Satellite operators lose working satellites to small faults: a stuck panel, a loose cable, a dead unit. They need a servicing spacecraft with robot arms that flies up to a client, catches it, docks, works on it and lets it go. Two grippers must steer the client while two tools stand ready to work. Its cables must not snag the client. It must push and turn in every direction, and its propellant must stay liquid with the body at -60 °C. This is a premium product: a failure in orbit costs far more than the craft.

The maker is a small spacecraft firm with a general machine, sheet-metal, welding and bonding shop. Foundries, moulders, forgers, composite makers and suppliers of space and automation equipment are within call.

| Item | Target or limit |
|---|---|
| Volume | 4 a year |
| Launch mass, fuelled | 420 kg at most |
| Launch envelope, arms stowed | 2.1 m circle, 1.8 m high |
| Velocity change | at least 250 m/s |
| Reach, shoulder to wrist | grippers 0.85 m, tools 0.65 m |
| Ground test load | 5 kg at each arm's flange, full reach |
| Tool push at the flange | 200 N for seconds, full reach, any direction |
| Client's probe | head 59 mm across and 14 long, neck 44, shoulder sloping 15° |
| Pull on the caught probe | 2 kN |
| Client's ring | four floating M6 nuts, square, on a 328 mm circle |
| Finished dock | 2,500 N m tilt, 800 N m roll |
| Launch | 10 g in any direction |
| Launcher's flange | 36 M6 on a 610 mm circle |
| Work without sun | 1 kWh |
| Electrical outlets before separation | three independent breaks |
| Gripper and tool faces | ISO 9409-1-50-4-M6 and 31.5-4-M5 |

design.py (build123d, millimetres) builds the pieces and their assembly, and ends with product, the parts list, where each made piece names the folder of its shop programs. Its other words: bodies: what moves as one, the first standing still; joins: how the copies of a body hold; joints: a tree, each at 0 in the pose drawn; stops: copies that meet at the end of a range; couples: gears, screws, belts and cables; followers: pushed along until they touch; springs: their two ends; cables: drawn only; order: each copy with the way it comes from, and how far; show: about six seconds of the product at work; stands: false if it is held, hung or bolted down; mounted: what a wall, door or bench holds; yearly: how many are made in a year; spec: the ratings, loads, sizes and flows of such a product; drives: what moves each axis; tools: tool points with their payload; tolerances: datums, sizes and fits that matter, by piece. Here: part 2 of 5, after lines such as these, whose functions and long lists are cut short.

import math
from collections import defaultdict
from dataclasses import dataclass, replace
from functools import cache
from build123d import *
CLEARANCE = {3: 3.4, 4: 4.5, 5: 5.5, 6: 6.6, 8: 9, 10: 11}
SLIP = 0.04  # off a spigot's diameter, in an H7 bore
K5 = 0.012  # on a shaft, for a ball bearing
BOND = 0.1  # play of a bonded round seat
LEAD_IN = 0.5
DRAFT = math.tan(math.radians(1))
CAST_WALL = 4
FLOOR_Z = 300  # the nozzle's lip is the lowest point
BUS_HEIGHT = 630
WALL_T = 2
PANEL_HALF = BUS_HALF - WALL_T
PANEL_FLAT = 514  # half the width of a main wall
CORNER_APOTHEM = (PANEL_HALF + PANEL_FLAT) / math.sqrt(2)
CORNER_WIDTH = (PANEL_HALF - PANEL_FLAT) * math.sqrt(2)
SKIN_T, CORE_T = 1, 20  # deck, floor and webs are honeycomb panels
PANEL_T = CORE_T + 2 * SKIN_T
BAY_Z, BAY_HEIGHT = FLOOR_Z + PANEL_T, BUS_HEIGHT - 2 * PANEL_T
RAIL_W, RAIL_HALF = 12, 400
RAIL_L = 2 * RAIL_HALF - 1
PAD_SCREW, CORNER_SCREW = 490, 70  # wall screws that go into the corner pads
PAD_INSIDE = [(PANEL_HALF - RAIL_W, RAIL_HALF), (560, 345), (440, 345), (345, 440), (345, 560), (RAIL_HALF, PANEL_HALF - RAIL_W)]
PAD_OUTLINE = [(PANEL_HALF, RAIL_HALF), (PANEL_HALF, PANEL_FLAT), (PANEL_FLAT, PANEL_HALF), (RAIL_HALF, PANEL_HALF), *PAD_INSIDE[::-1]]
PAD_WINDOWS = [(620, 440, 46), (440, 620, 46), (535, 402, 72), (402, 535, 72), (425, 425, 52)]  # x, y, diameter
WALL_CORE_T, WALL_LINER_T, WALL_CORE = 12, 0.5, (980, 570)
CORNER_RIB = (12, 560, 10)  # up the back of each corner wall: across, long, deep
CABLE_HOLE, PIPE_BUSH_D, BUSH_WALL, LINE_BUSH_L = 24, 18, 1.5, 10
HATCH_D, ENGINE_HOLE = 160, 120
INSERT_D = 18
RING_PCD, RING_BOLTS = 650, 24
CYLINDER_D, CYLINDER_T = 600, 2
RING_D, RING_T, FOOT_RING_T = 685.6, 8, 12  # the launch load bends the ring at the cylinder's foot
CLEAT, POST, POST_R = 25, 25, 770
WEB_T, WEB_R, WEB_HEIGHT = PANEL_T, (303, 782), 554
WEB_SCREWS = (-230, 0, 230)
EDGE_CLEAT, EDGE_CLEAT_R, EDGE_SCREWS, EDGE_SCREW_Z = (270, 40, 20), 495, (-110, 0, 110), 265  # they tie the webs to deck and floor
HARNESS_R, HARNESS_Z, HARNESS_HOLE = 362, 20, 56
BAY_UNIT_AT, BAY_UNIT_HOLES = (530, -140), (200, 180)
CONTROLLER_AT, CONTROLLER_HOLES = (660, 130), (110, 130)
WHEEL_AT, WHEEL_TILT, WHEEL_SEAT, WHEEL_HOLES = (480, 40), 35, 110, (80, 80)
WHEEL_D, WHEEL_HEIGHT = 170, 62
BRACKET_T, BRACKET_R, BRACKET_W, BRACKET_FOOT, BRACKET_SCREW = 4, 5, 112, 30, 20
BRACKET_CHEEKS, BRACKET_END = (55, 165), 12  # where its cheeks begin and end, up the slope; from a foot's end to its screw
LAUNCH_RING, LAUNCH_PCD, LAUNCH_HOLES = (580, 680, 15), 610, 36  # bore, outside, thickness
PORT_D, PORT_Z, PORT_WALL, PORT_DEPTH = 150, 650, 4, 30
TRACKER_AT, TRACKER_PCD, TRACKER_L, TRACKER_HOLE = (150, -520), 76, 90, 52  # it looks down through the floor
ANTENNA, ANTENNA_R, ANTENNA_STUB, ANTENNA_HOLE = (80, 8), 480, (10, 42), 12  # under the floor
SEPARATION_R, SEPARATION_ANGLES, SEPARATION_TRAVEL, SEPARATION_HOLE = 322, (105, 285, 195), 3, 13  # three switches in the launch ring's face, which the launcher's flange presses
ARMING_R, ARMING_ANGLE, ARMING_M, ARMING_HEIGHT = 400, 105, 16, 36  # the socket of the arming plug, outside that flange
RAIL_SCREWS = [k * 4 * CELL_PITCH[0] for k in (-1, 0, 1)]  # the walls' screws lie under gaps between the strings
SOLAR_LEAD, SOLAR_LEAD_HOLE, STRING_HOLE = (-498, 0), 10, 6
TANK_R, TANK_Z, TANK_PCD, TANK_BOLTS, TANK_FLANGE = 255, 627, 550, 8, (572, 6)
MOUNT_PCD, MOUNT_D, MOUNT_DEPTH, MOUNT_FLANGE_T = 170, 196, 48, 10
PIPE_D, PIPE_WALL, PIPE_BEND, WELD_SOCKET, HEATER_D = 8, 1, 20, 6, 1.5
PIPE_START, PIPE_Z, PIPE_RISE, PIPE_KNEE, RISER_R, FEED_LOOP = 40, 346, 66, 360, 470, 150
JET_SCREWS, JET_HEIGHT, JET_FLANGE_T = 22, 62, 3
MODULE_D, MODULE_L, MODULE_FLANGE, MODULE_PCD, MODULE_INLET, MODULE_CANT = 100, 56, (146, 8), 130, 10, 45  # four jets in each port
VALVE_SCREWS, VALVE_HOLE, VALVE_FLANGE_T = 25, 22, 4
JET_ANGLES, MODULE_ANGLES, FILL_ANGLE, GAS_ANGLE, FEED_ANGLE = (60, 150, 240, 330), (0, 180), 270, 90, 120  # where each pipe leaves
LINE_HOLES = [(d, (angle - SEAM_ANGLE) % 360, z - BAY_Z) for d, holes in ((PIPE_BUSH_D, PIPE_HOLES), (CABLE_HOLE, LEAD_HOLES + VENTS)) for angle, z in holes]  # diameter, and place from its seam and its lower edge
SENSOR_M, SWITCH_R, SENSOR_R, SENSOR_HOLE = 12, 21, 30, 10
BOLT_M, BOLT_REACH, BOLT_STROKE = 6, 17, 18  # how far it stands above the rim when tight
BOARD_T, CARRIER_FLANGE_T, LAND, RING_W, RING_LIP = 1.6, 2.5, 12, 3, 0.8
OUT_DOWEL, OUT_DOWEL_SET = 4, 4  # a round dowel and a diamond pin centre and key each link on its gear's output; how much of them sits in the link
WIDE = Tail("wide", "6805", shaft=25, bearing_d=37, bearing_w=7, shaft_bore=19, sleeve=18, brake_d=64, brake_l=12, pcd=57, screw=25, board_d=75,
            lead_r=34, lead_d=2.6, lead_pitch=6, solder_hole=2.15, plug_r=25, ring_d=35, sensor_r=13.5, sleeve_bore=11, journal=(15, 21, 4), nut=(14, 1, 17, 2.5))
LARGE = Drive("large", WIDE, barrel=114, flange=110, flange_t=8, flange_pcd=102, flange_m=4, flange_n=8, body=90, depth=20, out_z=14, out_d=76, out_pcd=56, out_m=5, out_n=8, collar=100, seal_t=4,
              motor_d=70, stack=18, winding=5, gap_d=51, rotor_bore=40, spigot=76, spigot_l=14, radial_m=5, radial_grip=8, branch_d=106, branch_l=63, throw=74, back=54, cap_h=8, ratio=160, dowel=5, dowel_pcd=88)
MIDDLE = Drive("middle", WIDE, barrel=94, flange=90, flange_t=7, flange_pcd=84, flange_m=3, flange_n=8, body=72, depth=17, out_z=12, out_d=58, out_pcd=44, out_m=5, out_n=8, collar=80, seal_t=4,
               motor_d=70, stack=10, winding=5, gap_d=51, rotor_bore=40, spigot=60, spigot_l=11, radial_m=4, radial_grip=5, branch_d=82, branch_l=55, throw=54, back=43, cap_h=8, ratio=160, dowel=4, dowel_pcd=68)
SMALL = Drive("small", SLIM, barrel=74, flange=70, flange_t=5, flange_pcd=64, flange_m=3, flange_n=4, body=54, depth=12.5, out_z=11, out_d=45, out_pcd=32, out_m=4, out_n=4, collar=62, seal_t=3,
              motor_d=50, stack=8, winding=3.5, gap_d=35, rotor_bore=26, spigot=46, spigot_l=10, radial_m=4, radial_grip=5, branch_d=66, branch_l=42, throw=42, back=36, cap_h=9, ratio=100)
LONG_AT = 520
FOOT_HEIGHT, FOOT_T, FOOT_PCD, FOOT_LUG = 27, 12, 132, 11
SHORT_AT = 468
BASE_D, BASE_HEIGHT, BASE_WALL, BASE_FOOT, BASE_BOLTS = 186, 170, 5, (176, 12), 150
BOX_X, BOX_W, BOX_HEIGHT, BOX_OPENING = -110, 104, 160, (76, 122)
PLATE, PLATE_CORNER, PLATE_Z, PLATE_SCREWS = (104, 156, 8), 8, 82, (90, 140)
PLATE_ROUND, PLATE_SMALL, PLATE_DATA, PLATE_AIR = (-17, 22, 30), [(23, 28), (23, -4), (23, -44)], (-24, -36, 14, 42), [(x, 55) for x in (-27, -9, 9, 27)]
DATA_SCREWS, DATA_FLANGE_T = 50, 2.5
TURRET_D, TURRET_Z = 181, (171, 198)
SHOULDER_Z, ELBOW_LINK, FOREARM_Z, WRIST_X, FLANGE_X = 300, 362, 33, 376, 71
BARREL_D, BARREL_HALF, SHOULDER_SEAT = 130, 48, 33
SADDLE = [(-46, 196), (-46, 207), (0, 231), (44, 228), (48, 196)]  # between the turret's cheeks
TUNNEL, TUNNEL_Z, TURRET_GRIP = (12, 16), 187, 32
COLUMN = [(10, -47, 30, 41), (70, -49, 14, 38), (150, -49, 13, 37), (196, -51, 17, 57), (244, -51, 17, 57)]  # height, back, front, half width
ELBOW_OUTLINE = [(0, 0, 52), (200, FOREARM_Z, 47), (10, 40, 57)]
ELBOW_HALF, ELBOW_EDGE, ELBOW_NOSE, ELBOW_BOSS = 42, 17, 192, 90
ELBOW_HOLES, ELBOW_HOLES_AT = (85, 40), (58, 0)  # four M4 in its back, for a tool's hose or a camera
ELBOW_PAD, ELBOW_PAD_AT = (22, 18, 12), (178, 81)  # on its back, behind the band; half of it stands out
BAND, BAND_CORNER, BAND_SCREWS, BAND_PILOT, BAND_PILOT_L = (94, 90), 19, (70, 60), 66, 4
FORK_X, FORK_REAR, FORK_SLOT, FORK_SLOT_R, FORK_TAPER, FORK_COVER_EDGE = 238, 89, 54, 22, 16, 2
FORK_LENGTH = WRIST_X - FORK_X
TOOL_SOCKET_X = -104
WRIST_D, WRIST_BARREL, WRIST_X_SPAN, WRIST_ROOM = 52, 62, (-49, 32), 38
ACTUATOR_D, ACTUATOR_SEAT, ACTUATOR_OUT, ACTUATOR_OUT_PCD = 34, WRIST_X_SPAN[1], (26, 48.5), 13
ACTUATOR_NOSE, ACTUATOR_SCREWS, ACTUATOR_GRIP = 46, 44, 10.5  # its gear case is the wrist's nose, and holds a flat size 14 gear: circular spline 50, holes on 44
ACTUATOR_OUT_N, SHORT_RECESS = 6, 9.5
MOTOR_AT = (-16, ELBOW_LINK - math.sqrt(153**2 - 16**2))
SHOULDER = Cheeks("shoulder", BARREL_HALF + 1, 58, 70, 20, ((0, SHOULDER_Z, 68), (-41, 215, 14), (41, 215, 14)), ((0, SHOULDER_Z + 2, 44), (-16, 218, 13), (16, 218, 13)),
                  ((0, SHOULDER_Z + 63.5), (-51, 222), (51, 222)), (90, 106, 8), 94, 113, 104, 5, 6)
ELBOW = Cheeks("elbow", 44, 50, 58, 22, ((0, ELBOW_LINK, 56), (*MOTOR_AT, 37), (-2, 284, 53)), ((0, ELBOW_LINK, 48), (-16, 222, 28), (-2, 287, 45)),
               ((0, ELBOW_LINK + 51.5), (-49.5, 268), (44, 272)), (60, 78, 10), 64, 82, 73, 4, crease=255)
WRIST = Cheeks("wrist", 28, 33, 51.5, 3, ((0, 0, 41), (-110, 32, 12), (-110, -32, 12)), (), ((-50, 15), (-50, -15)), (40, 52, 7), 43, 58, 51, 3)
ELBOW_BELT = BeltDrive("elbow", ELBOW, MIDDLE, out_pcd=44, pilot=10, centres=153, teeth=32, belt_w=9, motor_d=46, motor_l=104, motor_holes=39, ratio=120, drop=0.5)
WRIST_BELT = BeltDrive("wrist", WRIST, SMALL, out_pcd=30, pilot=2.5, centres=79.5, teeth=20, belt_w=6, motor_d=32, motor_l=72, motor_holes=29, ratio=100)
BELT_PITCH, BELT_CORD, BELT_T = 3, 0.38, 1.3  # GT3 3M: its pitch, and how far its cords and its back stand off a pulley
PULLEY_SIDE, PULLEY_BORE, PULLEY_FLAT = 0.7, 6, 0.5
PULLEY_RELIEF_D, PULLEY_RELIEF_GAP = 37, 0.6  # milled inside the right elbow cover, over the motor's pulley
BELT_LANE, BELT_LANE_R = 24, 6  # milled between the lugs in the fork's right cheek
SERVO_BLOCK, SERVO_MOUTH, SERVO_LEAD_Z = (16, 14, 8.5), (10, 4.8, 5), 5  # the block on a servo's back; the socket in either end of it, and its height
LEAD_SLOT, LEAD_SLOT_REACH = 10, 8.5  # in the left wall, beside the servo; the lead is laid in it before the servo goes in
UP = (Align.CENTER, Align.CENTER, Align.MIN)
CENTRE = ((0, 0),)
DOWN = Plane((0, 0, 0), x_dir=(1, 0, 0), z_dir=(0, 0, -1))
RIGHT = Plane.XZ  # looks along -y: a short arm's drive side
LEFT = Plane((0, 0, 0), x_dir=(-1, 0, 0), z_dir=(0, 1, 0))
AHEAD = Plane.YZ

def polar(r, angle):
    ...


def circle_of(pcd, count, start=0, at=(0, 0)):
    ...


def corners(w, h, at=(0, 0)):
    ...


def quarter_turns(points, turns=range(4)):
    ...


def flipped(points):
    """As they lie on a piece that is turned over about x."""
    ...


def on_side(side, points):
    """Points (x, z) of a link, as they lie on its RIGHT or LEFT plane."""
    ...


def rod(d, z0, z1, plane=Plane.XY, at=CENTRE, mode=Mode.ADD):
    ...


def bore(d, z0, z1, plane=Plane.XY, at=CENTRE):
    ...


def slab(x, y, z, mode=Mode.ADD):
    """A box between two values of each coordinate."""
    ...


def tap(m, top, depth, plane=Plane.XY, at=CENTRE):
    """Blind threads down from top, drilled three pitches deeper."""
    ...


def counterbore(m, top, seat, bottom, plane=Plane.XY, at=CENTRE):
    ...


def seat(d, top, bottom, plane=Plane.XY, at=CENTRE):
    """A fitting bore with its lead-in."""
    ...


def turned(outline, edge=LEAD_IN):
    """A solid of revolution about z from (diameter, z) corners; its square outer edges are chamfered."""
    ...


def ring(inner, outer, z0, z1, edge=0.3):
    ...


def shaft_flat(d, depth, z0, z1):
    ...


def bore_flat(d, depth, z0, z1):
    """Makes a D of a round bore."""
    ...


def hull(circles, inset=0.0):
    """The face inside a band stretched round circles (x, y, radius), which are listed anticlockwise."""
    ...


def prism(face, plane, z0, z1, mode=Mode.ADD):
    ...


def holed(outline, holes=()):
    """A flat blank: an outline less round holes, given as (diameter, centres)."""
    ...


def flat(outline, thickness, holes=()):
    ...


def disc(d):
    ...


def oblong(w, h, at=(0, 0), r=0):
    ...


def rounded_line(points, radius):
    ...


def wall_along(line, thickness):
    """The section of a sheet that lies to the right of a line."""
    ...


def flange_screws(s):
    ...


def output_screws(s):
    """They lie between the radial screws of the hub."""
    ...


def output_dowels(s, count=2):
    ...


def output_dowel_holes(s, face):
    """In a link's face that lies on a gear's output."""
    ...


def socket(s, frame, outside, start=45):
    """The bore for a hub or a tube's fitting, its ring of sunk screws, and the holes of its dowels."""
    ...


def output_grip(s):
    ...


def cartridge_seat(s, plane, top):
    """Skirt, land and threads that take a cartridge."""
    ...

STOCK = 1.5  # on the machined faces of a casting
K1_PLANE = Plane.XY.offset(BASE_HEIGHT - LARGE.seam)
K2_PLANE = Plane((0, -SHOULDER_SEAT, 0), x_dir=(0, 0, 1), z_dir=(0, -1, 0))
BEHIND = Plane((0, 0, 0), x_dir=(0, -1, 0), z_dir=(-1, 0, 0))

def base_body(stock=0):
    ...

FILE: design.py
def base_room(reach=STOCK):
    inner, land, throat = BASE_D - 2 * BASE_WALL, K1_PLANE.origin.Z - CARRIER_FLANGE_T - LAND + 1, LARGE.cup - 2 * STOCK
    with BuildPart() as room:
        add(turned([(0, -reach), (inner - 20, -reach), (inner - 20, 10), (inner, 20), (inner - 5, BASE_HEIGHT - 12), (inner - 13, BASE_HEIGHT - 8), (130, BASE_HEIGHT - 8), (122, land), (throat, land),
                    (throat, BASE_HEIGHT + reach), (0, BASE_HEIGHT + reach)], 0))
        prism(oblong(*BOX_OPENING, (0, PLATE_Z), 8), BEHIND, 70, reach - BOX_X)
    return room.part


def make_base():
    """Four M10 on a square of 150; the arm is calibrated in place, without dowels in the deck"""
    with BuildPart() as base:
        add(base_body())
        add(base_room(), mode=Mode.SUBTRACT)
        cartridge_seat(LARGE, K1_PLANE, LARGE.seam)
        bore(18, BASE_FOOT[1] - STOCK, BASE_FOOT[1] + 1, at=corners(BASE_BOLTS, BASE_BOLTS))
        bore(CLEARANCE[10], 0, BASE_FOOT[1], at=corners(BASE_BOLTS, BASE_BOLTS))
        tap(4, -BOX_X, 8, BEHIND, corners(*PLATE_SCREWS, (0, PLATE_Z)))
    return base.part


def data_opening():
    return oblong(*PLATE_DATA[2:], PLATE_DATA[:2], 5)


def make_connector_plate():
    x, y, d = PLATE_ROUND
    with BuildPart() as plate:
        prism(oblong(*PLATE[:2], r=PLATE_CORNER), Plane.XY, 0, PLATE[2])
        counterbore(4, PLATE[2], 3.5, 0, at=corners(*PLATE_SCREWS))
        bore(d + 12, PLATE[2], PLATE[2] - 3, at=[(x, y)])
        bore(d, PLATE[2], 0, at=[(x, y)])
        bore(12, PLATE[2], 0, at=PLATE_SMALL)
        bore(6, PLATE[2], 0, at=PLATE_AIR)
        prism(data_opening(), Plane.XY, 0, PLATE[2], Mode.SUBTRACT)
        bore(3, PLATE[2], 0, at=circle_of(DATA_SCREWS, 2, 90, PLATE_DATA[:2]))
    return plate.part


def make_service_socket():
    d = PLATE_ROUND[2]
    return turned([(0, -14), (d, -14), (d, 0), (d + 6, 0), (d + 6, 7), (d - 4, 7), (d - 4, 1), (0, 1)])


def make_socket_nut():
    return ring(PLATE_ROUND[2], PLATE_ROUND[2] + 8, 0, 4)


def make_small_socket():
    return turned([(0, -9), (12, -9), (12, 0), (16, 0), (16, 5), (11, 5), (11, 15), (8, 15), (8, 8), (0, 8)])


def make_data_socket():
    w, h = PLATE_DATA[2:]
    with BuildPart() as body:
        prism(oblong(w - 0.4, h - 0.4, r=5), Plane.XY, -12, 0)
        prism(oblong(w + 6, DATA_SCREWS + 8, r=3), Plane.XY, 0, DATA_FLANGE_T)
        prism(oblong(w - 4, h - 6, r=2), Plane.XY, -3, DATA_FLANGE_T, Mode.SUBTRACT)
        bore(CLEARANCE[3], 0, DATA_FLANGE_T, at=circle_of(DATA_SCREWS, 2, 90))
    return body.part


def gap_between(c, z0, z1):
    """The room between two cheeks, which widens from the parting."""
    far = c.gap + 100 * DRAFT
    with BuildPart() as gap:
        prism(Face(Wire.make_polygon([(0, -c.gap), (100, -far), (100, far), (0, c.gap), (-100, far), (-100, -far)])), Plane.XY, z0, z1)
    return gap.part


def cheek_pockets(c, reach):
    """The cored pockets under the two covers, less the lugs of the covers' screws."""
    floor = holed(hull(c.outline, CAST_WALL), [(9, c.lugs)]).faces()[0]
    prism(floor, RIGHT, c.floor + STOCK, c.rim + reach)
    prism(floor, RIGHT, -c.floor - STOCK, -c.rim - reach)


def cheek_seat(c, side, z, spot, neck, m, screws):
    """Spot face, bore and threads for a gear, hub or trunnion in one cheek."""
    bore(spot, c.floor, c.rim, side, [(0, z)])
    seat(neck, c.floor, c.gap - 1, side, [(0, z)])
    bore(m, c.floor, c.gap - 1, side, [(x, y + z) for x, y in screws])


def cover_threads(c):
    for side in (RIGHT, LEFT):
        tap(3, c.rim, 7, side, on_side(side, c.lugs))


def trunnion_screws(c):
    return circle_of(c.pcd, c.count, 90 - 180 / c.count)


def turret_body(stock=0):
    c, (low, high) = SHOULDER, TURRET_Z
    with BuildPart() as cheeks:
        prism(hull([c.outline[0], (-46, 186, 8), (46, 186, 8)]), RIGHT, -c.rim, c.rim)
        if stock:
            prism(hull(c.outline), RIGHT, -c.rim - stock, c.rim + stock)
        add(gap_between(c, low, 400), mode=Mode.SUBTRACT)
    with BuildPart() as ramp:  # the upper arm swings back and down over it
        prism(Face(Wire.make_polygon([(-64, high + 4), (-95, high - 14), (-95, high + 4)])), RIGHT, -60, 60)
        add(gap_between(c, low, 400), mode=Mode.INTERSECT)
    with BuildPart() as body:
        add(turned([(0, low - 5 - stock), (LARGE.collar + 2 * stock, low - 5 - stock), (LARGE.collar + 2 * stock, low - stock), (TURRET_D, low - stock), (TURRET_D, high - 5), (TURRET_D - 3, high - 1.5), (TURRET_D - 10, high), (0, high + 2)], 0))
        add(ramp.part, mode=Mode.SUBTRACT)
        add(cheeks.part)
        prism(Face(Wire.make_polygon(SADDLE)), RIGHT, -c.gap - 4, c.gap + 4)
    return body.part


def turret_room(reach=STOCK):
    c = SHOULDER
    with BuildPart() as room:
        add(turned([(108, TURRET_Z[0] - reach), (TURRET_D - 12, TURRET_Z[0] - reach), (TURRET_D - 12, 187), (TURRET_D - 20, 191), (116, 191), (108, 187)], 0))
        slab((-14, 14), (0, 100), (160, 200), Mode.SUBTRACT)
        slab((-100, -72), (-60, 60), (160, 200), Mode.SUBTRACT)
        prism(oblong(76, 2 * c.gap - 8, (0, 0), 8), Plane.XY, TURRET_Z[1] + 1, SHOULDER_Z)
        cheek_pockets(c, reach)
        rod(c.neck - 2 * STOCK, -c.rim, c.rim, RIGHT, [(0, SHOULDER_Z)])
        prism(oblong(*TUNNEL, (0, TUNNEL_Z), 5), LEFT, -6, 62)  # the cable's way from the first axis to the left cheek
        slab((-8, 8), (56, 66), (TUNNEL_Z - 9, 212))
    return room.part


def make_turret():
    c, out_z = SHOULDER, BASE_HEIGHT - LARGE.seal_t
    with BuildPart() as turret:
        add(turret_body())
        add(turret_room(), mode=Mode.SUBTRACT)
        seat(WIDE.sleeve + BOND, -out_z, -TUNNEL_Z, DOWN)
        counterbore(LARGE.out_m, SHOULDER_Z, out_z + TURRET_GRIP, out_z, at=output_screws(LARGE))
        output_dowel_holes(LARGE, out_z)
        for side in (RIGHT, LEFT):
            cheek_seat(c, side, SHOULDER_Z, c.flange + 1, c.neck, c.m, trunnion_screws(c))
        cover_threads(c)
    return turret.part


def crowned(c, wall=0.0):
    """The smooth body of a side cover, from its rim at z = 0 up to its flat face; with a wall, the room inside it."""
    sections = []
    for angle in range(0, 91, 15):
        rise, draw = math.sin(math.radians(angle * 0.85)) / math.sin(math.radians(76.5)), 0.1 * angle / 90 + 0.9 * (1 - math.cos(math.radians(angle)))
        circles = [tuple(a + (b - a) * draw for a, b in zip(low, high)) for low, high in zip(c.outline, c.crown)]
        sections.append(Plane.XY.offset((c.cover - wall) * rise) * hull(circles, wall * (1.1 - 0.5 * draw)).outer_wire())
    return Solid.make_loft(sections)


COVER_WALL, COVER_GRIP, COVER_SLOPE, SCALLOP_R = 3.6, 4, 5, 6.5


def slope_in(c, wall=0.0):
    if c.crease:
        split(bisect_by=Plane(Pos(0, c.crease, c.cover - wall) * Rot(COVER_SLOPE, 0, 0)), keep=Keep.BOTTOM)


def scallops(c, r, z):
    with Locations(*[(x, y, z) for x, y in c.lugs]):
        Cone(r, r + 1, c.cover + 2, align=UP, mode=Mode.SUBTRACT)


def cover_body(c):
    with BuildPart() as body:
        add(crowned(c))
        slope_in(c)
        scallops(c, SCALLOP_R, COVER_GRIP + 0.5)
    return body.part


def cover_room(c, reach=0):
    with BuildPart() as room:
        add(crowned(c, COVER_WALL))
        slope_in(c, COVER_WALL)
        if reach:
            prism(hull(c.outline, 1.1 * COVER_WALL), Plane.XY, -reach, 0)
        bore(2 * (SCALLOP_R + COVER_WALL), -reach - 1, c.cover, at=c.lugs)
    return room.part


def make_side_cover(c):
    """The right-hand cover, lying on its rim."""
    with BuildPart() as cover:
        add(cover_body(c))
        add(cover_room(c), mode=Mode.SUBTRACT)
        counterbore(3, COVER_GRIP + 1, COVER_GRIP, 0, at=c.lugs)
    return cover.part


def make_right_elbow_cover():
    b = ELBOW_BELT
    with BuildPart() as cover:
        add(make_side_cover(ELBOW))
        bore(PULLEY_RELIEF_D, 0, b.motor_pulley_y + b.pulley_w + PULLEY_RELIEF_GAP - ELBOW.rim, at=[MOTOR_AT])
    return cover.part


def make_left_elbow_cover():
    with BuildPart() as cover:
        add(mirror(make_side_cover(ELBOW), Plane.YZ, mode=Mode.PRIVATE))
    return cover.part


TRUNNION_T = 5


def make_trunnion(c):
    """The hollow journal opposite a drive; z is the distance from the arm's middle plane."""
    d, _, width = c.bearing
    tip, top = c.link - width, c.floor + TRUNNION_T
    with BuildPart() as trunnion:
        add(turned([(d - 7, tip), (d + K5, tip), (d + K5, c.link), (c.neck - SLIP, c.link), (c.neck - SLIP, c.floor), (c.flange, c.floor), (c.flange, top), (d - 7, top)], 0.4))
        bore(CLEARANCE[c.m], c.floor, top, at=trunnion_screws(c))
    return trunnion.part


def make_shoulder_hub():
    c, face, way = SHOULDER, SHOULDER_SEAT + LARGE.out_z, WIDE.sleeve + BOND
    top, web = c.floor + TRUNNION_T, SHOULDER_SEAT + LARGE.out_z + output_grip(LARGE)
    with BuildPart() as hub:
        add(turned([(way, face), (c.neck - SLIP, face), (c.neck - SLIP, c.floor), (c.flange, c.floor), (c.flange, top), (c.neck - 12, top), (c.neck - 12, web), (way, web)]))
        bore(CLEARANCE[c.m], c.floor, top, at=trunnion_screws(c))
        bore(CLEARANCE[LARGE.out_m], face, web, at=output_screws(LARGE))
        bore(OUT_DOWEL, face, web, at=output_dowels(LARGE))
    return hub.part


def column(heights, wall=0.0):
    """The waist of the upper arm, lofted through rounded sections that ease from row to row."""
    sections = []
    for z in heights:
        low, high = next((a, b) for a, b in zip(COLUMN, COLUMN[1:]) if z <= b[0])
        t = (z - low[0]) / (high[0] - low[0])
        back, front, half = (a + (b - a) * t * t * (3 - 2 * t) for a, b in zip(low[1:], high[1:]))
        back, front, half = back + wall, front - wall, min(half - wall - 1.5, 44) if wall else half
        lean = 0 if wall else 1.5 * DRAFT
        side = [(back, half + back * lean), *([] if wall else [(0, half)]), (front, half - front * lean)]
        face = Face(Wire.make_polygon([(x, -y, z) for x, y in side] + [(x, y, z) for x, y in side[::-1]]))
        sections.append(face.fillet_2d(11 - wall, [v for v in face.vertices() if abs(v.X) > 1]).outer_wire())
    return Solid.make_loft(sections)


def upper_arm_body(stock=0):
    c = ELBOW
    with BuildPart() as gap:
        add(gap_between(c, 200, 450))
        prism(hull([(0, MOTOR_AT[1] + 1, 30), (*MOTOR_AT, 30), (MOTOR_AT[0], 100, 92)]), RIGHT, -60, 60, Mode.SUBTRACT)  # the hump over the elbow's motor
    with BuildPart() as body:
        rod(BARREL_D, -BARREL_HALF - stock, BARREL_HALF + stock, RIGHT)
        add(column(range(10, 245, 13)))
        prism(hull(c.outline), RIGHT, c.gap - 4, c.rim + stock)
        prism(hull(c.outline), RIGHT, 4 - c.gap, -c.rim - stock)
        add(gap.part, mode=Mode.SUBTRACT)
    return body.part


def upper_arm_room(reach=STOCK):
    c, land, throat = ELBOW, -CARRIER_FLANGE_T - LAND + 1, LARGE.cup - 2 * STOCK
    far, mouth = -SHOULDER_SEAT - BARREL_HALF, SHOULDER.bearing[1] - 7
    barrel = turned([(0, far - reach), (mouth, far - reach), (mouth, far + 14), (BARREL_D - 9, far + 18), (BARREL_D - 9, land - 2), (throat, land), (throat, BARREL_HALF - SHOULDER_SEAT + reach), (0, BARREL_HALF - SHOULDER_SEAT + reach)], 0)
    with BuildPart() as room:
        add(column(range(36, 206, 13), 4.5))
        for span in ((-60, -17), (29, 60)):  # clear of the gear's land and the bearing's seat
            slab((-60, 60), span, (0, BARREL_D / 2 + 1), Mode.SUBTRACT)
        add(K2_PLANE * barrel)
        cheek_pockets(c, reach)
        servo_way(ELBOW_BELT, ELBOW_PLANE)
        rod(c.neck - 2 * STOCK, -c.rim, c.rim, RIGHT, [(0, ELBOW_LINK)])
    return room.part


def belt_plane(b, joint, motor):
    """On the arm's middle plane at the joint: z looks to the right, x toward the motor."""
    return Plane((joint[0], 0, joint[1]), x_dir=(motor[0] - joint[0], 0, motor[1] - joint[1]), z_dir=(0, -1, 0))


ELBOW_PLANE = belt_plane(ELBOW_BELT, (0, ELBOW_LINK), MOTOR_AT)
WRIST_PLANE = belt_plane(WRIST_BELT, (0, 0), (-WRIST_BELT.centres, 0))


def servo_way(b, plane):
    """The cored hole for a servo, and the slot for its lead from the link's hollow to the left cheek's pocket."""
    c, reach = b.cheeks, b.motor_d / 2 + LEAD_SLOT_REACH
    rod(b.motor_d + 2, -c.rim, c.rim, plane, [(b.centres, 0)])
    prism(oblong(reach, LEAD_SLOT, (b.centres + reach / 2, 0), 4), plane, 0, -c.rim)


def motor_screws(b):
    return corners(b.motor_holes, b.motor_holes, (b.centres, 0))


def motor_spot(b):
    return math.ceil(b.motor_holes * math.sqrt(2)) + 9


def belt_seats(b, plane):
    c, s = b.cheeks, b.gear
    cheek_seat(c, plane, 0, s.flange + 1, s.body, s.flange_m, flange_screws(s))
    bore(motor_spot(b), c.floor, c.rim, plane, [(b.centres, 0)])
    tap(3, c.floor, 7, plane, motor_screws(b))


def make_upper_arm():
    c = ELBOW
    with BuildPart() as arm:
        add(upper_arm_body())
        add(upper_arm_room(), mode=Mode.SUBTRACT)
        cartridge_seat(LARGE, K2_PLANE, BARREL_HALF - SHOULDER_SEAT)
        seat(SHOULDER.bearing[1], BARREL_HALF, BARREL_HALF - SHOULDER.bearing[2], LEFT)
        belt_seats(ELBOW_BELT, ELBOW_PLANE)
        cheek_seat(c, LEFT, ELBOW_LINK, c.flange + 1, c.neck, c.m, trunnion_screws(c))
        cover_threads(c)
    return arm.part


def pillow(outline, half, edge):
    """An outline across y, drafted from the middle plane and rounded at both faces."""
    with BuildPart() as body:
        extrude(RIGHT * outline, amount=half, taper=1.2)
        fillet(body.faces().sort_by(Axis.Y)[0].edges(), edge)
        mirror(about=Plane.XZ)
    return body.part

def elbow_body(stock=0):
    with BuildPart() as body:
        add(pillow(hull(ELBOW_OUTLINE), ELBOW_HALF, ELBOW_EDGE))
        slab((ELBOW_NOSE + stock, 300), (-60, 60), (-60, 120), Mode.SUBTRACT)
        add(pillow(oblong(ELBOW_PAD[0], ELBOW_PAD[2], ELBOW_PAD_AT, 3), ELBOW_PAD[1] / 2, 2))
        for side in (RIGHT, LEFT):
            with Locations(side.offset(ELBOW.link - 20).location):
                Cone(ELBOW_BOSS / 2 + 1, ELBOW_BOSS / 2 - stock / 20, 20 + stock, align=UP)
    return body.part


def elbow_room(reach=STOCK):
    c = ELBOW
    with BuildPart() as room:
        add(pillow(hull(ELBOW_OUTLINE, CAST_WALL), ELBOW_HALF - CAST_WALL, ELBOW_EDGE - CAST_WALL))
        slab((ELBOW_NOSE - 15, 300), (-60, 60), (-60, 120), Mode.SUBTRACT)
        bore(ELBOW_BOSS - 4, c.link - 13, c.link, LEFT)
        bore(MIDDLE.out_d + 10, ELBOW_BELT.out_y - ELBOW_GRIP - 1, c.link, RIGHT)
        rod(MIDDLE.out_d - 2 * STOCK, ELBOW_BELT.out_y + STOCK, c.link + reach, RIGHT)
        rod(c.bearing[1] - 6, 0, c.link + reach, LEFT)
        rod(26, 0, c.link + reach, RIGHT)
        rod(BAND_PILOT - 2 * STOCK, ELBOW_NOSE - 20, ELBOW_NOSE + reach, AHEAD, [(0, FOREARM_Z)])
    return room.part


def output_seat(b, grip, inside):
    """Pilot and screw holes for a belt drive's output on the right, the bearing's seat on the left."""
    c = b.cheeks
    seat(b.gear.out_d + SLIP, c.link, b.out_y, RIGHT)
    counterbore(b.gear.out_m, inside, grip - b.out_y, -b.out_y, LEFT, b.out_screws)
    seat(c.bearing[1], c.link, c.link - c.bearing[2], LEFT)


def elbow_back():
    """The sloping top of the elbow housing, with its origin where the round rear end begins."""
    (nose_x, nose_z, nose_r), (x, z, r) = ELBOW_OUTLINE[1:]
    slope = math.atan2(z - nose_z, nose_x - x) + math.asin((r - nose_r) / math.hypot(z - nose_z, nose_x - x))
    return Plane(Pos(x, 0, z) * Rot(0, math.degrees(slope), 0)).offset(r)


ELBOW_GRIP, WRIST_GRIP = 8, 5


def make_elbow_housing():
    with BuildPart() as elbow:
        add(elbow_body())
        add(elbow_room(), mode=Mode.SUBTRACT)
        output_seat(ELBOW_BELT, ELBOW_GRIP, -20)
        seat(BAND_PILOT, ELBOW_NOSE, ELBOW_NOSE - 16, AHEAD, [(0, FOREARM_Z)])
        tap(5, ELBOW_NOSE, 10, AHEAD, corners(*BAND_SCREWS[::-1], (0, FOREARM_Z)))
        bore(4, 1, -CAST_WALL - 2, elbow_back(), corners(*ELBOW_HOLES, ELBOW_HOLES_AT))
    return elbow.part


BAND_Z = ELBOW_NOSE - FORK_X + SMALL.next_z  # its back face, measured from the gear's seat
BAND_GRIP = 22


def make_forearm_band():
    """The housing of the roll drive."""
    with BuildPart() as band:
        prism(oblong(*BAND, r=BAND_CORNER), Plane.XY, BAND_Z, SMALL.seam)
        add(ring(SMALL.cup + 0.4, BAND_PILOT - SLIP, BAND_Z - BAND_PILOT_L, BAND_Z + 1, LEAD_IN))
        bore(SMALL.cup + 0.4, BAND_Z, 0)
        cartridge_seat(SMALL, Plane.XY, SMALL.seam)
        counterbore(5, SMALL.seam, BAND_Z + BAND_GRIP, BAND_Z, at=corners(*BAND_SCREWS))
    return band.part


FORK_SOCKET = Pos(-FORK_LENGTH, 0, 0) * Rot(0, -90, 0)


def fork_plan(stock=0):
    rim, narrow = WRIST.rim + stock, BAND[1] / 2 - 1
    slope = (WRIST.rim - narrow) / FORK_TAPER
    side = [(-FORK_LENGTH - stock, stock * slope - narrow), (FORK_TAPER - FORK_LENGTH + stock / slope, -rim), (60, -rim)]
    return Face(Wire.make_polygon(side + [(x, -y) for x, y in side[::-1]]))


def fork_body(stock=0):
    c = WRIST
    with BuildPart() as slot:
        extrude(oblong(200, 2 * c.gap, (100 - FORK_SLOT, 0), FORK_SLOT_R), amount=60, taper=-1.2)
        mirror(about=Plane.XY)
    with BuildPart() as body:
        prism(hull([c.outline[0], (-FORK_LENGTH - 4, 0, FORK_REAR / 2 + 0.5)]), RIGHT, -60, 60)
        prism(fork_plan(stock), Plane.XY, -60, 60, Mode.INTERSECT)
        add(slot.part, mode=Mode.SUBTRACT)
    return body.part


def fork_room(reach=STOCK):
    c = WRIST
    with BuildPart() as room:
        cheek_pockets(c, reach)
        prism(oblong(FORK_LENGTH - FORK_SLOT - 20, 2 * c.gap - 8, (-(FORK_LENGTH + FORK_SLOT - 10) / 2, 0), 8), Plane.XY, -36, 36)
        servo_way(WRIST_BELT, WRIST_PLANE)
        rod(c.neck - 2 * STOCK, -c.rim, c.rim, RIGHT)
        rod(SMALL.spigot - 2 * STOCK, -FORK_LENGTH - reach, 18 - FORK_LENGTH, AHEAD)
    return room.part


TOOL_SOCKET_Z = 42.5


def belt_lane():
    return oblong(BELT_LANE, BELT_LANE, (WRIST.lugs[0][0], 0), BELT_LANE_R)


def make_fork():
    c = WRIST
    with BuildPart() as fork:
        add(fork_body())
        add(fork_room(), mode=Mode.SUBTRACT)
        socket(SMALL, FORK_SOCKET, 2 * c.rim, 0)
        belt_seats(WRIST_BELT, WRIST_PLANE)
        prism(belt_lane(), RIGHT, WRIST_BELT.rear_y, c.rim, Mode.SUBTRACT)
        cheek_seat(c, LEFT, 0, c.flange + 1, c.neck, c.m, trunnion_screws(c))
        cover_threads(c)
        bore(20, TOOL_SOCKET_Z, 50, at=[(TOOL_SOCKET_X, 0)])
        bore(12, 35, TOOL_SOCKET_Z, at=[(TOOL_SOCKET_X, 0)])
    return fork.part


def fork_cover_outline():
    return hull(WRIST.outline, 0.5)


def make_fork_cover():
    with BuildPart() as cover:
        prism(fork_cover_outline(), Plane.XY, 0, WRIST.cover)
        chamfer(cover.faces().sort_by(Axis.Z)[-1].edges(), FORK_COVER_EDGE)
        bore(CLEARANCE[3], 0, WRIST.cover, at=WRIST.lugs)
    return cover.part


def wrist_body(stock=0):
    back, front = WRIST_X_SPAN
    with BuildPart() as body:
        with BuildSketch():
            with BuildLine():
                FilletPolyline((back, 0), (back + 1, WRIST_D / 2), (front + stock, WRIST_D / 2), radius=17)
                Polyline((front + stock, WRIST_D / 2), (front + stock, 0), (back, 0))
            make_face()
        revolve(axis=Axis.X)
        rod(WRIST_BARREL, -WRIST.link - stock, WRIST.link + stock, RIGHT)
    return body.part


def wrist_room(reach=STOCK):
    back, front = WRIST_X_SPAN
    with BuildPart() as room:
        add(AHEAD * turned([(0, back + 5), (WRIST_ROOM - 14, back + 5), (WRIST_ROOM, back + 12), (WRIST_ROOM, 26), (ACTUATOR_D - 2 * STOCK, 29), (ACTUATOR_D - 2 * STOCK, front + reach), (0, front + reach)], 0))
        rod(WRIST.bearing[1] - 6, 1, WRIST.link + reach, LEFT)
    return room.part


def make_wrist_body():
    with BuildPart() as wrist:
        add(wrist_body())
        add(wrist_room(), mode=Mode.SUBTRACT)
        output_seat(WRIST_BELT, WRIST_GRIP, 2)
        seat(ACTUATOR_D + SLIP, ACTUATOR_SEAT, 26, AHEAD)
        tap(3, ACTUATOR_SEAT, 6, AHEAD, circle_of(ACTUATOR_SCREWS, 4, 45))
    return wrist.part


def make_actuator_case():
    """Motor, brake, encoder, driver and strain wave gear of the last axis."""
    d, face = ACTUATOR_OUT
    with BuildPart() as case:
        add(turned([(0, -34), (ACTUATOR_D - 2, -34), (ACTUATOR_D - 2, 20), (ACTUATOR_D, 20), (ACTUATOR_D, ACTUATOR_SEAT), (WRIST_D, ACTUATOR_SEAT), (WRIST_D, ACTUATOR_NOSE),
                    (d + 0.4, ACTUATOR_NOSE), (d + 0.4, face - 14.2), (0, face - 14.2)], 0.3))
        counterbore(3, ACTUATOR_NOSE, ACTUATOR_SEAT + ACTUATOR_GRIP, ACTUATOR_SEAT, at=circle_of(ACTUATOR_SCREWS, 4, 45))
    return case.part


def make_actuator_output():
    d, face = ACTUATOR_OUT
    with BuildPart() as output:
        add(turned([(0, face - 14), (d, face - 14), (d, face), (0, face)]))
        bore(3, face, face - 8, at=circle_of(ACTUATOR_OUT_PCD, ACTUATOR_OUT_N))
    return output.part


def short_flange_blank():
    (d, face), floor = ACTUATOR_OUT, FLANGE_X - SHORT_RECESS
    return turned([(0, face), (d + SLIP, face), (d + SLIP, face - 1.5), (33, face - 1.5), (33, FLANGE_X - 18), (40, FLANGE_X - 13), (40, FLANGE_X), (20, FLANGE_X), (20, floor), (0, floor)])


def make_short_tool_flange():
    """ISO 9409-1-31.5-4-M5. The thread in its middle takes the launch lock's bolt"""
    with BuildPart() as flange:
        add(short_flange_blank())
        bore(BOLT_M, ACTUATOR_OUT[1], FLANGE_X)
        bore(CLEARANCE[3], ACTUATOR_OUT[1], FLANGE_X - SHORT_RECESS, at=circle_of(ACTUATOR_OUT_PCD, ACTUATOR_OUT_N))
        tap(5, FLANGE_X, 8, at=circle_of(31.5, 4, 45))
        bore(5, FLANGE_X, FLANGE_X - 6, at=[polar(31.5 / 2, 90)])  # dowel hole
    return flange.part


# The pieces of a belt drive lie on its plane: z is the distance from the arm's middle.
def make_belt_gear_housing(b):
    c, s = b.cheeks, b.gear
    with BuildPart() as housing:
        add(turned([(s.out_d + 0.4, c.gap + 0.5), (s.body, c.gap + 0.5), (s.body, c.floor), (s.flange, c.floor), (s.flange, c.floor + s.flange_t), (s.body, c.floor + s.flange_t), (s.body, b.rear_y),
                    (12.4, b.rear_y), (12.4, b.inner_y + 0.2), (s.out_d + 0.4, b.inner_y + 0.2)]))
        bore(CLEARANCE[s.flange_m], c.floor, c.floor + s.flange_t, at=flange_screws(s))
    return housing.part


def make_belt_gear_output(b):
    with BuildPart() as output:
        add(turned([(0, b.out_y), (b.gear.out_d, b.out_y), (b.gear.out_d, b.inner_y), (0, b.inner_y)], 0.3))
        bore(b.gear.out_m, b.out_y, b.out_y + 9.5, at=b.out_screws)
    return output.part


def belt_shaft(b, root, shoulder):
    with BuildPart() as shaft:
        add(turned([(0, root), (12, root), (12, shoulder), (PULLEY_BORE - SLIP, shoulder), (PULLEY_BORE - SLIP, shoulder + b.pulley_w), (0, shoulder + b.pulley_w)], 0.3))
        shaft_flat(PULLEY_BORE - SLIP, PULLEY_FLAT, shoulder, shoulder + b.pulley_w)
    return shaft.part


def make_belt_gear_input(b):
    return belt_shaft(b, b.inner_y + 0.4, b.gear_pulley_y)


def make_servo_case(b):
    """The cable's two sockets, in and out, are D-shaped. They lie on its back, within its diameter, and are plugged with the left cover off."""
    floor, (length, width, height), (w, h, depth), z = b.cheeks.floor, SERVO_BLOCK, SERVO_MOUTH, b.back_y - SERVO_LEAD_Z
    with BuildPart() as case:
        add(turned([(0, b.back_y), (b.motor_d, b.back_y), (b.motor_d, floor), (0, floor)]))
        prism(oblong(length, width, r=1), Plane.XY, b.back_y - height, b.back_y)
        for end in (AHEAD, BEHIND):
            prism(Face(Wire.make_polygon([(1 - w / 2, z - h / 2), (w / 2 - 1, z - h / 2), (w / 2, z + h / 2), (-w / 2, z + h / 2)])), end, length / 2 - depth, length / 2, Mode.SUBTRACT)
        prism(oblong(b.motor_holes + 7.5, b.motor_holes + 7.5, r=3.7), Plane.XY, floor, floor + 4)
        rod(20, floor, b.rear_y - 1)
        bore(12.4, floor - 20.2, b.rear_y)
        with BuildSketch(Plane.XY.offset(floor)):  # slots, for tensioning the belt
            with Locations(*corners(b.motor_holes, b.motor_holes)):
                SlotOverall(4.6, CLEARANCE[3])
        extrude(amount=4, mode=Mode.SUBTRACT)
    return case.part


def make_servo_shaft(b):
    return belt_shaft(b, b.cheeks.floor - 20, b.motor_pulley_y)


def make_pulley(b, flanged):
    """The gear's pulley has no flanges, so that the belt slides off it. The teeth of pulleys and belt are left out"""
    side = PULLEY_SIDE - 0.1
    with BuildPart() as pulley:
        rod(b.pulley_d, 0, b.pulley_w)
        for z in (0, b.pulley_w - side) if flanged else ():
            rod(b.pulley_d + 3.5, z, z + side)
        bore(PULLEY_BORE, 0, b.pulley_w)
        bore_flat(PULLEY_BORE, PULLEY_FLAT, 0, b.pulley_w)
    return pulley.part


def make_belt(b):
    with BuildPart() as belt:
        with BuildSketch():
            with Locations((b.centres / 2, 0)):
                SlotCenterToCenter(b.centres, b.pulley_d + 2 * BELT_T)
                SlotCenterToCenter(b.centres, b.pulley_d, mode=Mode.SUBTRACT)
        extrude(amount=b.belt_w)
    return belt.part


# ---------------------------------------------------------------- bus
POST_AT = polar(POST_R, 45)
LONG_BOLTS = circle_of(FOOT_PCD, 4, 0, (LONG_AT, LONG_AT))
SHORT_BOLTS = circle_of(BASE_BOLTS * math.sqrt(2), 4, 0, (SHORT_AT, SHORT_AT))
JET_BOLTS = circle_of(2 * JET_SCREWS, 2, 135, (SHORT_AT, SHORT_AT))
RING_HOLES = circle_of(RING_PCD, RING_BOLTS, 180 / RING_BOLTS)
ARM_HOLES = [quarter_turns([(at, at)])[k] for k, at in enumerate((LONG_AT, SHORT_AT) * 2)]
RADIO_PLUG_Z = 56
ANTENNA_AT = tuple(Vector(ANTENNA_R, -POST / 2 - WEB_T - RADIO_PLUG_Z).rotate(Axis.Z, 225))[:2]  # below the radio
MOUNT_HOLES = circle_of(MOUNT_PCD, 4, 45)
FLOOR_UNITS = [(RISER_R, FILL_ANGLE), (RISER_R, GAS_ANGLE), (ARMING_R, ARMING_ANGLE)]  # the two service valves and the arming socket
SEPARATIONS = [polar(SEPARATION_R, angle) for angle in SEPARATION_ANGLES]
TAPPED_HOLES = MOUNT_HOLES + [p for r, angle in FLOOR_UNITS for p in circle_of(2 * VALVE_SCREWS, 2, angle, polar(r, angle))]
TRACKER_HOLES = circle_of(TRACKER_PCD, 4, 45, TRACKER_AT)
FLOOR_OPENINGS = [(ANTENNA_HOLE, [ANTENNA_AT]), (TRACKER_HOLE, [TRACKER_AT]), (VALVE_HOLE, [polar(*at) for at in FLOOR_UNITS]), (SEPARATION_HOLE, SEPARATIONS)]
POST_OPENINGS = (19, quarter_turns([POST_AT]))  # over the heads of the posts' screws
WALL_EDGE = (BUS_HEIGHT - PANEL_T) / 2
EDGE_CLEAT_Z = (BAY_HEIGHT - EDGE_CLEAT[1]) / 2
WALL_SCREWS = [(x, j * WALL_EDGE) for x in RAIL_SCREWS for j in (1, -1)]
WALL_CORNERS = corners(2 * PAD_SCREW, 2 * WALL_EDGE)
PORT_AT = (0, PORT_Z - FLOOR_Z - BUS_HEIGHT / 2)


def panel_outline():
    return Face(Wire.make_polygon(quarter_turns([(PANEL_HALF, PANEL_FLAT), (PANEL_FLAT, PANEL_HALF)])))


def make_deck_skin():
    return flat(panel_outline(), SKIN_T, [(HATCH_D, CENTRE), (CLEARANCE[6], RING_HOLES), POST_OPENINGS,
                                          (CLEARANCE[8], quarter_turns(LONG_BOLTS, (0, 2))), (CLEARANCE[10], quarter_turns(SHORT_BOLTS, (1, 3))), (CABLE_HOLE, ARM_HOLES)])


def make_floor_skin():
    return flat(panel_outline(), SKIN_T, [(ENGINE_HOLE, CENTRE), (CLEARANCE[6], RING_HOLES + TRACKER_HOLES + TAPPED_HOLES), POST_OPENINGS,
                                          (CABLE_HOLE, quarter_turns([(SHORT_AT, SHORT_AT)])), (CLEARANCE[4], quarter_turns(JET_BOLTS)), *FLOOR_OPENINGS])


def panel_core(centre, inserts, *holes):
    outline = Face(Wire.make_polygon(quarter_turns([(x - BOND, y - BOND) for x, y in PAD_INSIDE])))
    return flat(outline, CORE_T, [(centre, CENTRE), (INSERT_D + 2 * BOND, inserts), *holes])


def make_deck_core():
    return panel_core(HATCH_D, RING_HOLES)


def make_floor_core():
    return panel_core(ENGINE_HOLE, RING_HOLES + TRACKER_HOLES + TAPPED_HOLES, *FLOOR_OPENINGS)


def make_panel_insert():
    return ring(CLEARANCE[6], INSERT_D, 0, CORE_T)


def insert_blank():
    return turned([(0, 0), (INSERT_D, 0), (INSERT_D, CORE_T), (0, CORE_T)], 0.3)


def make_tapped_insert():
    with BuildPart() as insert:
        add(insert_blank())
        bore(6, 0, CORE_T)
    return insert.part


def make_cable_bush(hole, length):
    return ring(hole - 2 * BUSH_WALL, hole - BOND, 0, length)


HEATER_AT = (PIPE_D + HEATER_D + BOND) / 2  # from a pipe's axis; its groove stays inside the pipe's bush


def make_pipe_bush():
    """It holds a pipe in the cylinder's wall, and has a groove for the pipe's heater."""
    with BuildPart() as bush:
        add(ring(PIPE_D + BOND, PIPE_BUSH_D - BOND, 0, LINE_BUSH_L))
        bore(HEATER_D + 0.5, 0, LINE_BUSH_L, at=[(HEATER_AT, 0)])
    return bush.part


def make_edge_rail():
    with BuildPart() as rail:
        slab((-RAIL_L / 2, RAIL_L / 2), (0, RAIL_W), (0, CORE_T))
        bore(4, 0, -RAIL_W, RIGHT, [(x, CORE_T / 2) for x in RAIL_SCREWS])
    return rail.part


def pad_blank():
    return holed(Face(Wire.make_polygon(PAD_OUTLINE)), [*((d, [(x, y)]) for x, y, d in PAD_WINDOWS), (CABLE_HOLE, [(LONG_AT, LONG_AT), (SHORT_AT, SHORT_AT)])])


def make_corner_pad():
    """The hard point in a panel's corner: it takes either arm's foot, or an attitude thruster."""
    with BuildPart() as pad:
        extrude(pad_blank(), amount=CORE_T, dir=(0, 0, 1))
        for m, bolts in ((8, LONG_BOLTS), (10, SHORT_BOLTS), (4, JET_BOLTS)):
            bore(m, 0, CORE_T, at=bolts)
        with Locations((*POST_AT, CORE_T)):
            CounterSinkHole(CLEARANCE[8] / 2, 2.24 * 8 / 2, counter_sink_angle=90)
        tap(4, PANEL_HALF, 10, AHEAD, [(PAD_SCREW, CORE_T / 2)])
        tap(4, PANEL_HALF, 10, LEFT, [(-PAD_SCREW, CORE_T / 2)])
        tap(4, CORNER_APOTHEM, 10, AHEAD.rotated((0, 0, 45)), [(j * CORNER_SCREW, CORE_T / 2) for j in (1, -1)])
    return pad.part


def make_central_cylinder():
    with BuildPart() as cylinder:
        add(ring(CYLINDER_D - 2 * CYLINDER_T, CYLINDER_D, 0, BAY_HEIGHT, 0))
        for d, angle, z in LINE_HOLES:
            bore(d, CYLINDER_D / 2 - 10, CYLINDER_D / 2 + 1, AHEAD.rotated((0, 0, angle)), [(0, z)])
    return cylinder.part


def make_tapped_ring():
    """For the collar."""
    return flat(disc(RING_D), RING_T, [(CYLINDER_D + 0.4, CENTRE), (6, RING_HOLES)])


def make_foot_ring():
    """For the cylinder's foot; the separation switches pass through it."""
    return flat(disc(RING_D), FOOT_RING_T, [(CYLINDER_D + 0.4, CENTRE), (6, RING_HOLES), (SEPARATION_HOLE, SEPARATIONS)])


def make_top_ring():
    return flat(disc(RING_D), RING_T, [(CYLINDER_D + 0.4, CENTRE), (CLEARANCE[6], RING_HOLES)])


def make_tank_ring():
    return flat(disc(CYLINDER_D - 2 * CYLINDER_T - 0.4), RING_T, [(2 * TANK_R + 10, CENTRE), (6, circle_of(TANK_PCD, TANK_BOLTS))])


def make_launch_ring():
    inner, outer, thick = LAUNCH_RING
    with BuildPart() as launch:
        add(flat(disc(outer), thick, [(inner, CENTRE), (6, circle_of(LAUNCH_PCD, LAUNCH_HOLES, 5)), (SENSOR_M, flipped(SEPARATIONS))]))
        with Locations(*[(x, y, thick) for x, y in RING_HOLES]):
            CounterSinkHole(CLEARANCE[6] / 2, 2.24 * 6 / 2, counter_sink_angle=90)
    return launch.part


def web_bar(size, length):
    with BuildPart() as bar:
        Box(size, size, length)
        bore(5, -size / 2, size / 2, RIGHT, [(0, z) for z in WEB_SCREWS])
    return bar.part


def make_web_cleat():
    return web_bar(CLEAT, WEB_HEIGHT)


def make_edge_cleat():
    with BuildPart() as cleat:
        Box(*EDGE_CLEAT)
        bore(5, -EDGE_CLEAT[2] / 2, EDGE_CLEAT[2] / 2, at=[(x, EDGE_SCREW_Z - EDGE_CLEAT_Z) for x in EDGE_SCREWS])
    return cleat.part


def make_corner_post():
    with BuildPart() as post:
        add(web_bar(POST, BAY_HEIGHT))
        for end in (Plane.XY, DOWN):
            tap(8, BAY_HEIGHT / 2, 22, end)
    return post.part


CLEAT_R = (CYLINDER_D + CLEAT) / 2
WEB_HOLES = [(r, z) for r in (CLEAT_R, POST_R) for z in WEB_SCREWS] + [(EDGE_CLEAT_R + x, j * EDGE_SCREW_Z) for x in EDGE_SCREWS for j in (1, -1)]
HALF_UNIT_HOLES, HALF_UNIT_X = (60, BAY_UNIT_HOLES[1]), BAY_UNIT_HOLES[0] / 2 - 30
SLOPE, (SLOPE_COS, SLOPE_SIN) = Plane(Rot(WHEEL_TILT, 0, 0)), polar(1, WHEEL_TILT)  # the bracket's underside
BRACKET_KNEE = BRACKET_R + BRACKET_T
BRACKET_TOE = BRACKET_W - 2 * BRACKET_KNEE  # the width of its third foot, at the slope's low end
BRACKET_FEET = [(up - BRACKET_KNEE * SLOPE_SIN) / SLOPE_COS for up in BRACKET_CHEEKS]  # where the cheeks' feet begin and end
BRACKET_HOLES = [(i * x, y) for i in (1, -1) for x, y in ((BRACKET_TOE / 2 - BRACKET_END, -BRACKET_SCREW), (BRACKET_W / 2 + BRACKET_SCREW, BRACKET_FEET[0] + BRACKET_END),
                                                          (BRACKET_W / 2 + BRACKET_SCREW, BRACKET_FEET[1] - BRACKET_END))]
WHEEL_PLANE = Plane(SLOPE.location * Pos(0, WHEEL_SEAT, 0))


def web_layer(thickness):
    """x runs outward from the craft's axis, y upward from mid height."""
    units = [p for i in (1, -1) for p in corners(*HALF_UNIT_HOLES, (BAY_UNIT_AT[0] + i * HALF_UNIT_X, BAY_UNIT_AT[1]))]
    bracket = [(WHEEL_AT[0] + x, WHEEL_AT[1] + y) for x, y in BRACKET_HOLES]
    return flat(oblong(WEB_R[1] - WEB_R[0], WEB_HEIGHT, (sum(WEB_R) / 2, 0), 3), thickness,
                [(CLEARANCE[5], WEB_HOLES + units + bracket + corners(*CONTROLLER_HOLES, CONTROLLER_AT)), (HARNESS_HOLE, [(HARNESS_R, HARNESS_Z)])])


def make_shear_web():
    """Either skin of a web."""
    return web_layer(SKIN_T)


def make_web_core():
    """Each screw clamps on an aluminium sleeve that is potted in it; they are drawn as one with the honeycomb"""
    return web_layer(CORE_T)


def make_wheel_bracket():
    """A wedge of hat section on three feet. On a firm seat it first rings at 280 Hz with its wheel, well above the wheel's 100 turns a second and the launcher's sine band; it takes 5 MPa for each g."""
    half, (low, high), deep = BRACKET_W / 2, BRACKET_CHEEKS, BRACKET_CHEEKS[1]
    channel = rounded_line([(half, -deep), (half, 0), (-half, 0), (-half, -deep)], BRACKET_R)
    toe = rounded_line([polar(low, WHEEL_TILT), (0, 0), (-BRACKET_FOOT, 0)], BRACKET_KNEE)
    with BuildLine() as foot:
        sole = Line((half + BRACKET_FOOT, 0), (half + BRACKET_KNEE, 0))
        JernArc(sole @ 1, sole % 1, BRACKET_KNEE, -90)
    with BuildPart() as bracket:
        prism(wall_along(channel, BRACKET_T), Plane(SLOPE.location * LEFT.location), low, high)
        split(bisect_by=Plane.XY.offset(BRACKET_KNEE))
        prism(wall_along(toe, BRACKET_T), AHEAD, -BRACKET_TOE / 2, BRACKET_TOE / 2)
        prism(wall_along(foot.wire(), BRACKET_T), LEFT, *BRACKET_FEET)
        prism(wall_along(foot.wire(), BRACKET_T), RIGHT, *(-y for y in BRACKET_FEET))
        bore(CLEARANCE[5], 0, BRACKET_T, at=BRACKET_HOLES)
        bore(CLEARANCE[5], 0, BRACKET_T, WHEEL_PLANE, corners(*WHEEL_HOLES))
    return bracket.part


def make_wheel_case():
    with BuildPart() as case:
        add(turned([(0, 0), (WHEEL_D, 0), (WHEEL_D, WHEEL_HEIGHT - 12), (WHEEL_D - 60, WHEEL_HEIGHT), (0, WHEEL_HEIGHT)], 2))
        add(ring(20, WHEEL_D - 6, 14, WHEEL_HEIGHT - 15, 0), mode=Mode.SUBTRACT)
        bore(5, 0, 11, at=corners(*WHEEL_HOLES))
        bore(3, WHEEL_HEIGHT - 20, WHEEL_HEIGHT, at=[(30, 0)])  # vent
    return case.part


def make_flywheel():
    top, rim = WHEEL_HEIGHT - 15.3, WHEEL_D - 10
    return turned([(20.4, 14.3), (40, 14.3), (40, 28), (rim - 36, 28), (rim - 36, 17), (rim, 17), (rim, 44), (rim - 36, 44), (rim - 36, 33), (40, 33), (40, top), (20.4, top)])


PLUGS = [(70 - 30 * (n // 4), 36 + 35 * (n % 4)) for n in range(17)]  # y and z on a unit's inner face
LINK_PLUG_Z = 160  # the computer's socket for the radio looks out over the radio's lid
CONTROLLER_PLUG_Z, ARM_PLUGS = 40, [40 - 16 * n for n in range(6)]


def cased_unit(w, h, depth, holes, inner=(), outer=(), edge=(), m=5):
    """With the keyed shells of its sockets on three faces."""
    with BuildPart() as unit:
        prism(oblong(w, h, r=6), Plane.XY, 0, depth)
        chamfer(unit.faces().sort_by(Axis.Z)[-1].edges(), 3)
        bore(m, 0, 11, at=corners(*holes))
        for plane, face, d, sockets in ((BEHIND, w / 2, 18, [(-y, z) for y, z in inner]), (AHEAD, w / 2, 18, outer), (RIGHT, h / 2, 13, edge)):
            if sockets:
                rod(d, face, face + 8, plane, sockets)
                bore(d - 5, face, face + 8, plane, sockets)
                bore(2, face + 3, face + 8, plane, [(u, v + d / 2 - 2.5) for u, v in sockets])
    return unit.part


UNIT_SIZE, HALF_UNIT_W, CONTROLLER_SIZE = (240, 220), 96, (140, 160)


def make_battery():
    return cased_unit(*UNIT_SIZE, 190, BAY_UNIT_HOLES, PLUGS[1:3])


def make_power_unit():
    return cased_unit(*UNIT_SIZE, 170, BAY_UNIT_HOLES, PLUGS[:16])


def make_flight_computer():
    return cased_unit(HALF_UNIT_W, UNIT_SIZE[1], 200, HALF_UNIT_HOLES, PLUGS, [(0, LINK_PLUG_Z)])


def make_radio():
    return cased_unit(HALF_UNIT_W, UNIT_SIZE[1], 110, HALF_UNIT_HOLES, outer=[(0, RADIO_PLUG_Z)], edge=[(0, RADIO_PLUG_Z)])


def make_antenna():
    """A patch, with an angled socket that reaches up through the floor."""
    (size, thick), (d, height) = ANTENNA, ANTENNA_STUB
    with BuildPart() as antenna:
        prism(oblong(size, size, r=6), Plane.XY, -thick, 0)
        chamfer(antenna.faces().sort_by(Axis.Z)[0].edges(), 2)
        rod(d, 0, height)
    return antenna.part

def make_arm_controller():
    return cased_unit(*CONTROLLER_SIZE, 80, CONTROLLER_HOLES, [(0, CONTROLLER_PLUG_Z)], edge=[(x, CONTROLLER_PLUG_Z) for x in ARM_PLUGS])


def oval_flange(screws, thickness, m):
    """It lies under z = 0, with a screw hole on either side."""
    with BuildPart() as flange:
        with BuildSketch():
            SlotCenterToCenter(2 * screws, 28)
        extrude(amount=-thickness)
        bore(CLEARANCE[m], 0, -thickness, at=circle_of(2 * screws, 2))
    return flange.part


SEPARATION_HEAD, SEPARATION_NOSE = (PANEL_T + FOOT_RING_T, PANEL_T + FOOT_RING_T + 10), 1 - LAUNCH_RING[2]


def make_separation_switch():
    """It is screwed from the bay down into the launch ring. Its body ends 1 inside the ring's face, and its plunger stands out of it."""
    tip = -LAUNCH_RING[2] - SEPARATION_TRAVEL
    with BuildPart() as switch:
        add(turned([(0, SEPARATION_HEAD[0]), (SENSOR_M, SEPARATION_HEAD[0]), (SENSOR_M, SEPARATION_NOSE), (6, SEPARATION_NOSE), (6, tip), (0, tip)]))
        with BuildSketch(Plane.XY.offset(SEPARATION_HEAD[0])):
            RegularPolygon(17 / 2, 6, major_radius=False)
        extrude(amount=SEPARATION_HEAD[1] - SEPARATION_HEAD[0])
    return switch.part


ARMING_SHELL = (-VALVE_FLANGE_T - 2, -VALVE_FLANGE_T - 10)


def make_arming_socket():
    top, mouth = ARMING_SHELL
    with BuildPart() as receptacle:
        add(turned([(0, ARMING_HEIGHT), (VALVE_HOLE - 2, ARMING_HEIGHT), (VALVE_HOLE - 2, top), (ARMING_M, top), (ARMING_M, mouth), (0, mouth)]))
        add(oval_flange(VALVE_SCREWS, VALVE_FLANGE_T, 6))
    return receptacle.part


def make_arming_plug():
    """It closes the coil circuit of the battery's isolator, and goes on last, on the launcher. Its contacts are left out"""
    top, mouth = ARMING_SHELL
    return turned([(ARMING_M, top - 1), (ARMING_M + 5, top - 1), (ARMING_M + 5, mouth - 10), (0, mouth - 10), (0, mouth), (ARMING_M, mouth)])


def wall_skin(openings):
    return flat(oblong(2 * PANEL_FLAT, BUS_HEIGHT), WALL_T, [(CLEARANCE[4], WALL_SCREWS + WALL_CORNERS), *openings])


PORT_OPENING = [(PORT_D + 2 * PORT_WALL + 0.4, [PORT_AT])]


def make_solar_wall_skin():
    return wall_skin([(SOLAR_LEAD_HOLE, [SOLAR_LEAD])])


def make_port_wall_skin():
    return wall_skin(PORT_OPENING)


def make_wall_core():
    return flat(oblong(*WALL_CORE), WALL_CORE_T)


def make_port_wall_core():
    return flat(oblong(*WALL_CORE), WALL_CORE_T, PORT_OPENING)


def make_wall_liner():
    return flat(oblong(*WALL_CORE, r=3), WALL_LINER_T)


def make_port_wall_liner():
    return flat(oblong(*WALL_CORE, r=3), WALL_LINER_T, PORT_OPENING)


def make_corner_wall():
    return flat(oblong(CORNER_WIDTH, BUS_HEIGHT), WALL_T, [(CLEARANCE[4], corners(2 * CORNER_SCREW, 2 * WALL_EDGE))])


def make_corner_rib():
    return flat(oblong(*CORNER_RIB[:2]), CORNER_RIB[2])


def make_port_cup():
    """Flush with the wall at z = 0; a thruster module fires through its floor"""
    outer, back, end, way = PORT_D + 2 * PORT_WALL, -WALL_T - WALL_CORE_T - WALL_LINER_T, -PORT_DEPTH - PORT_WALL, MODULE_D + 2
    with BuildPart() as cup:
        add(turned([(PORT_D, 0), (outer, 0), (outer, back), (outer + 20, back), (outer + 20, back - 3), (outer, back - 3), (outer, end), (way, end), (way, -PORT_DEPTH), (PORT_D, -PORT_DEPTH)]))
        bore(CLEARANCE[5], end, -PORT_DEPTH, at=circle_of(MODULE_PCD, 4, 45))
    return cup.part
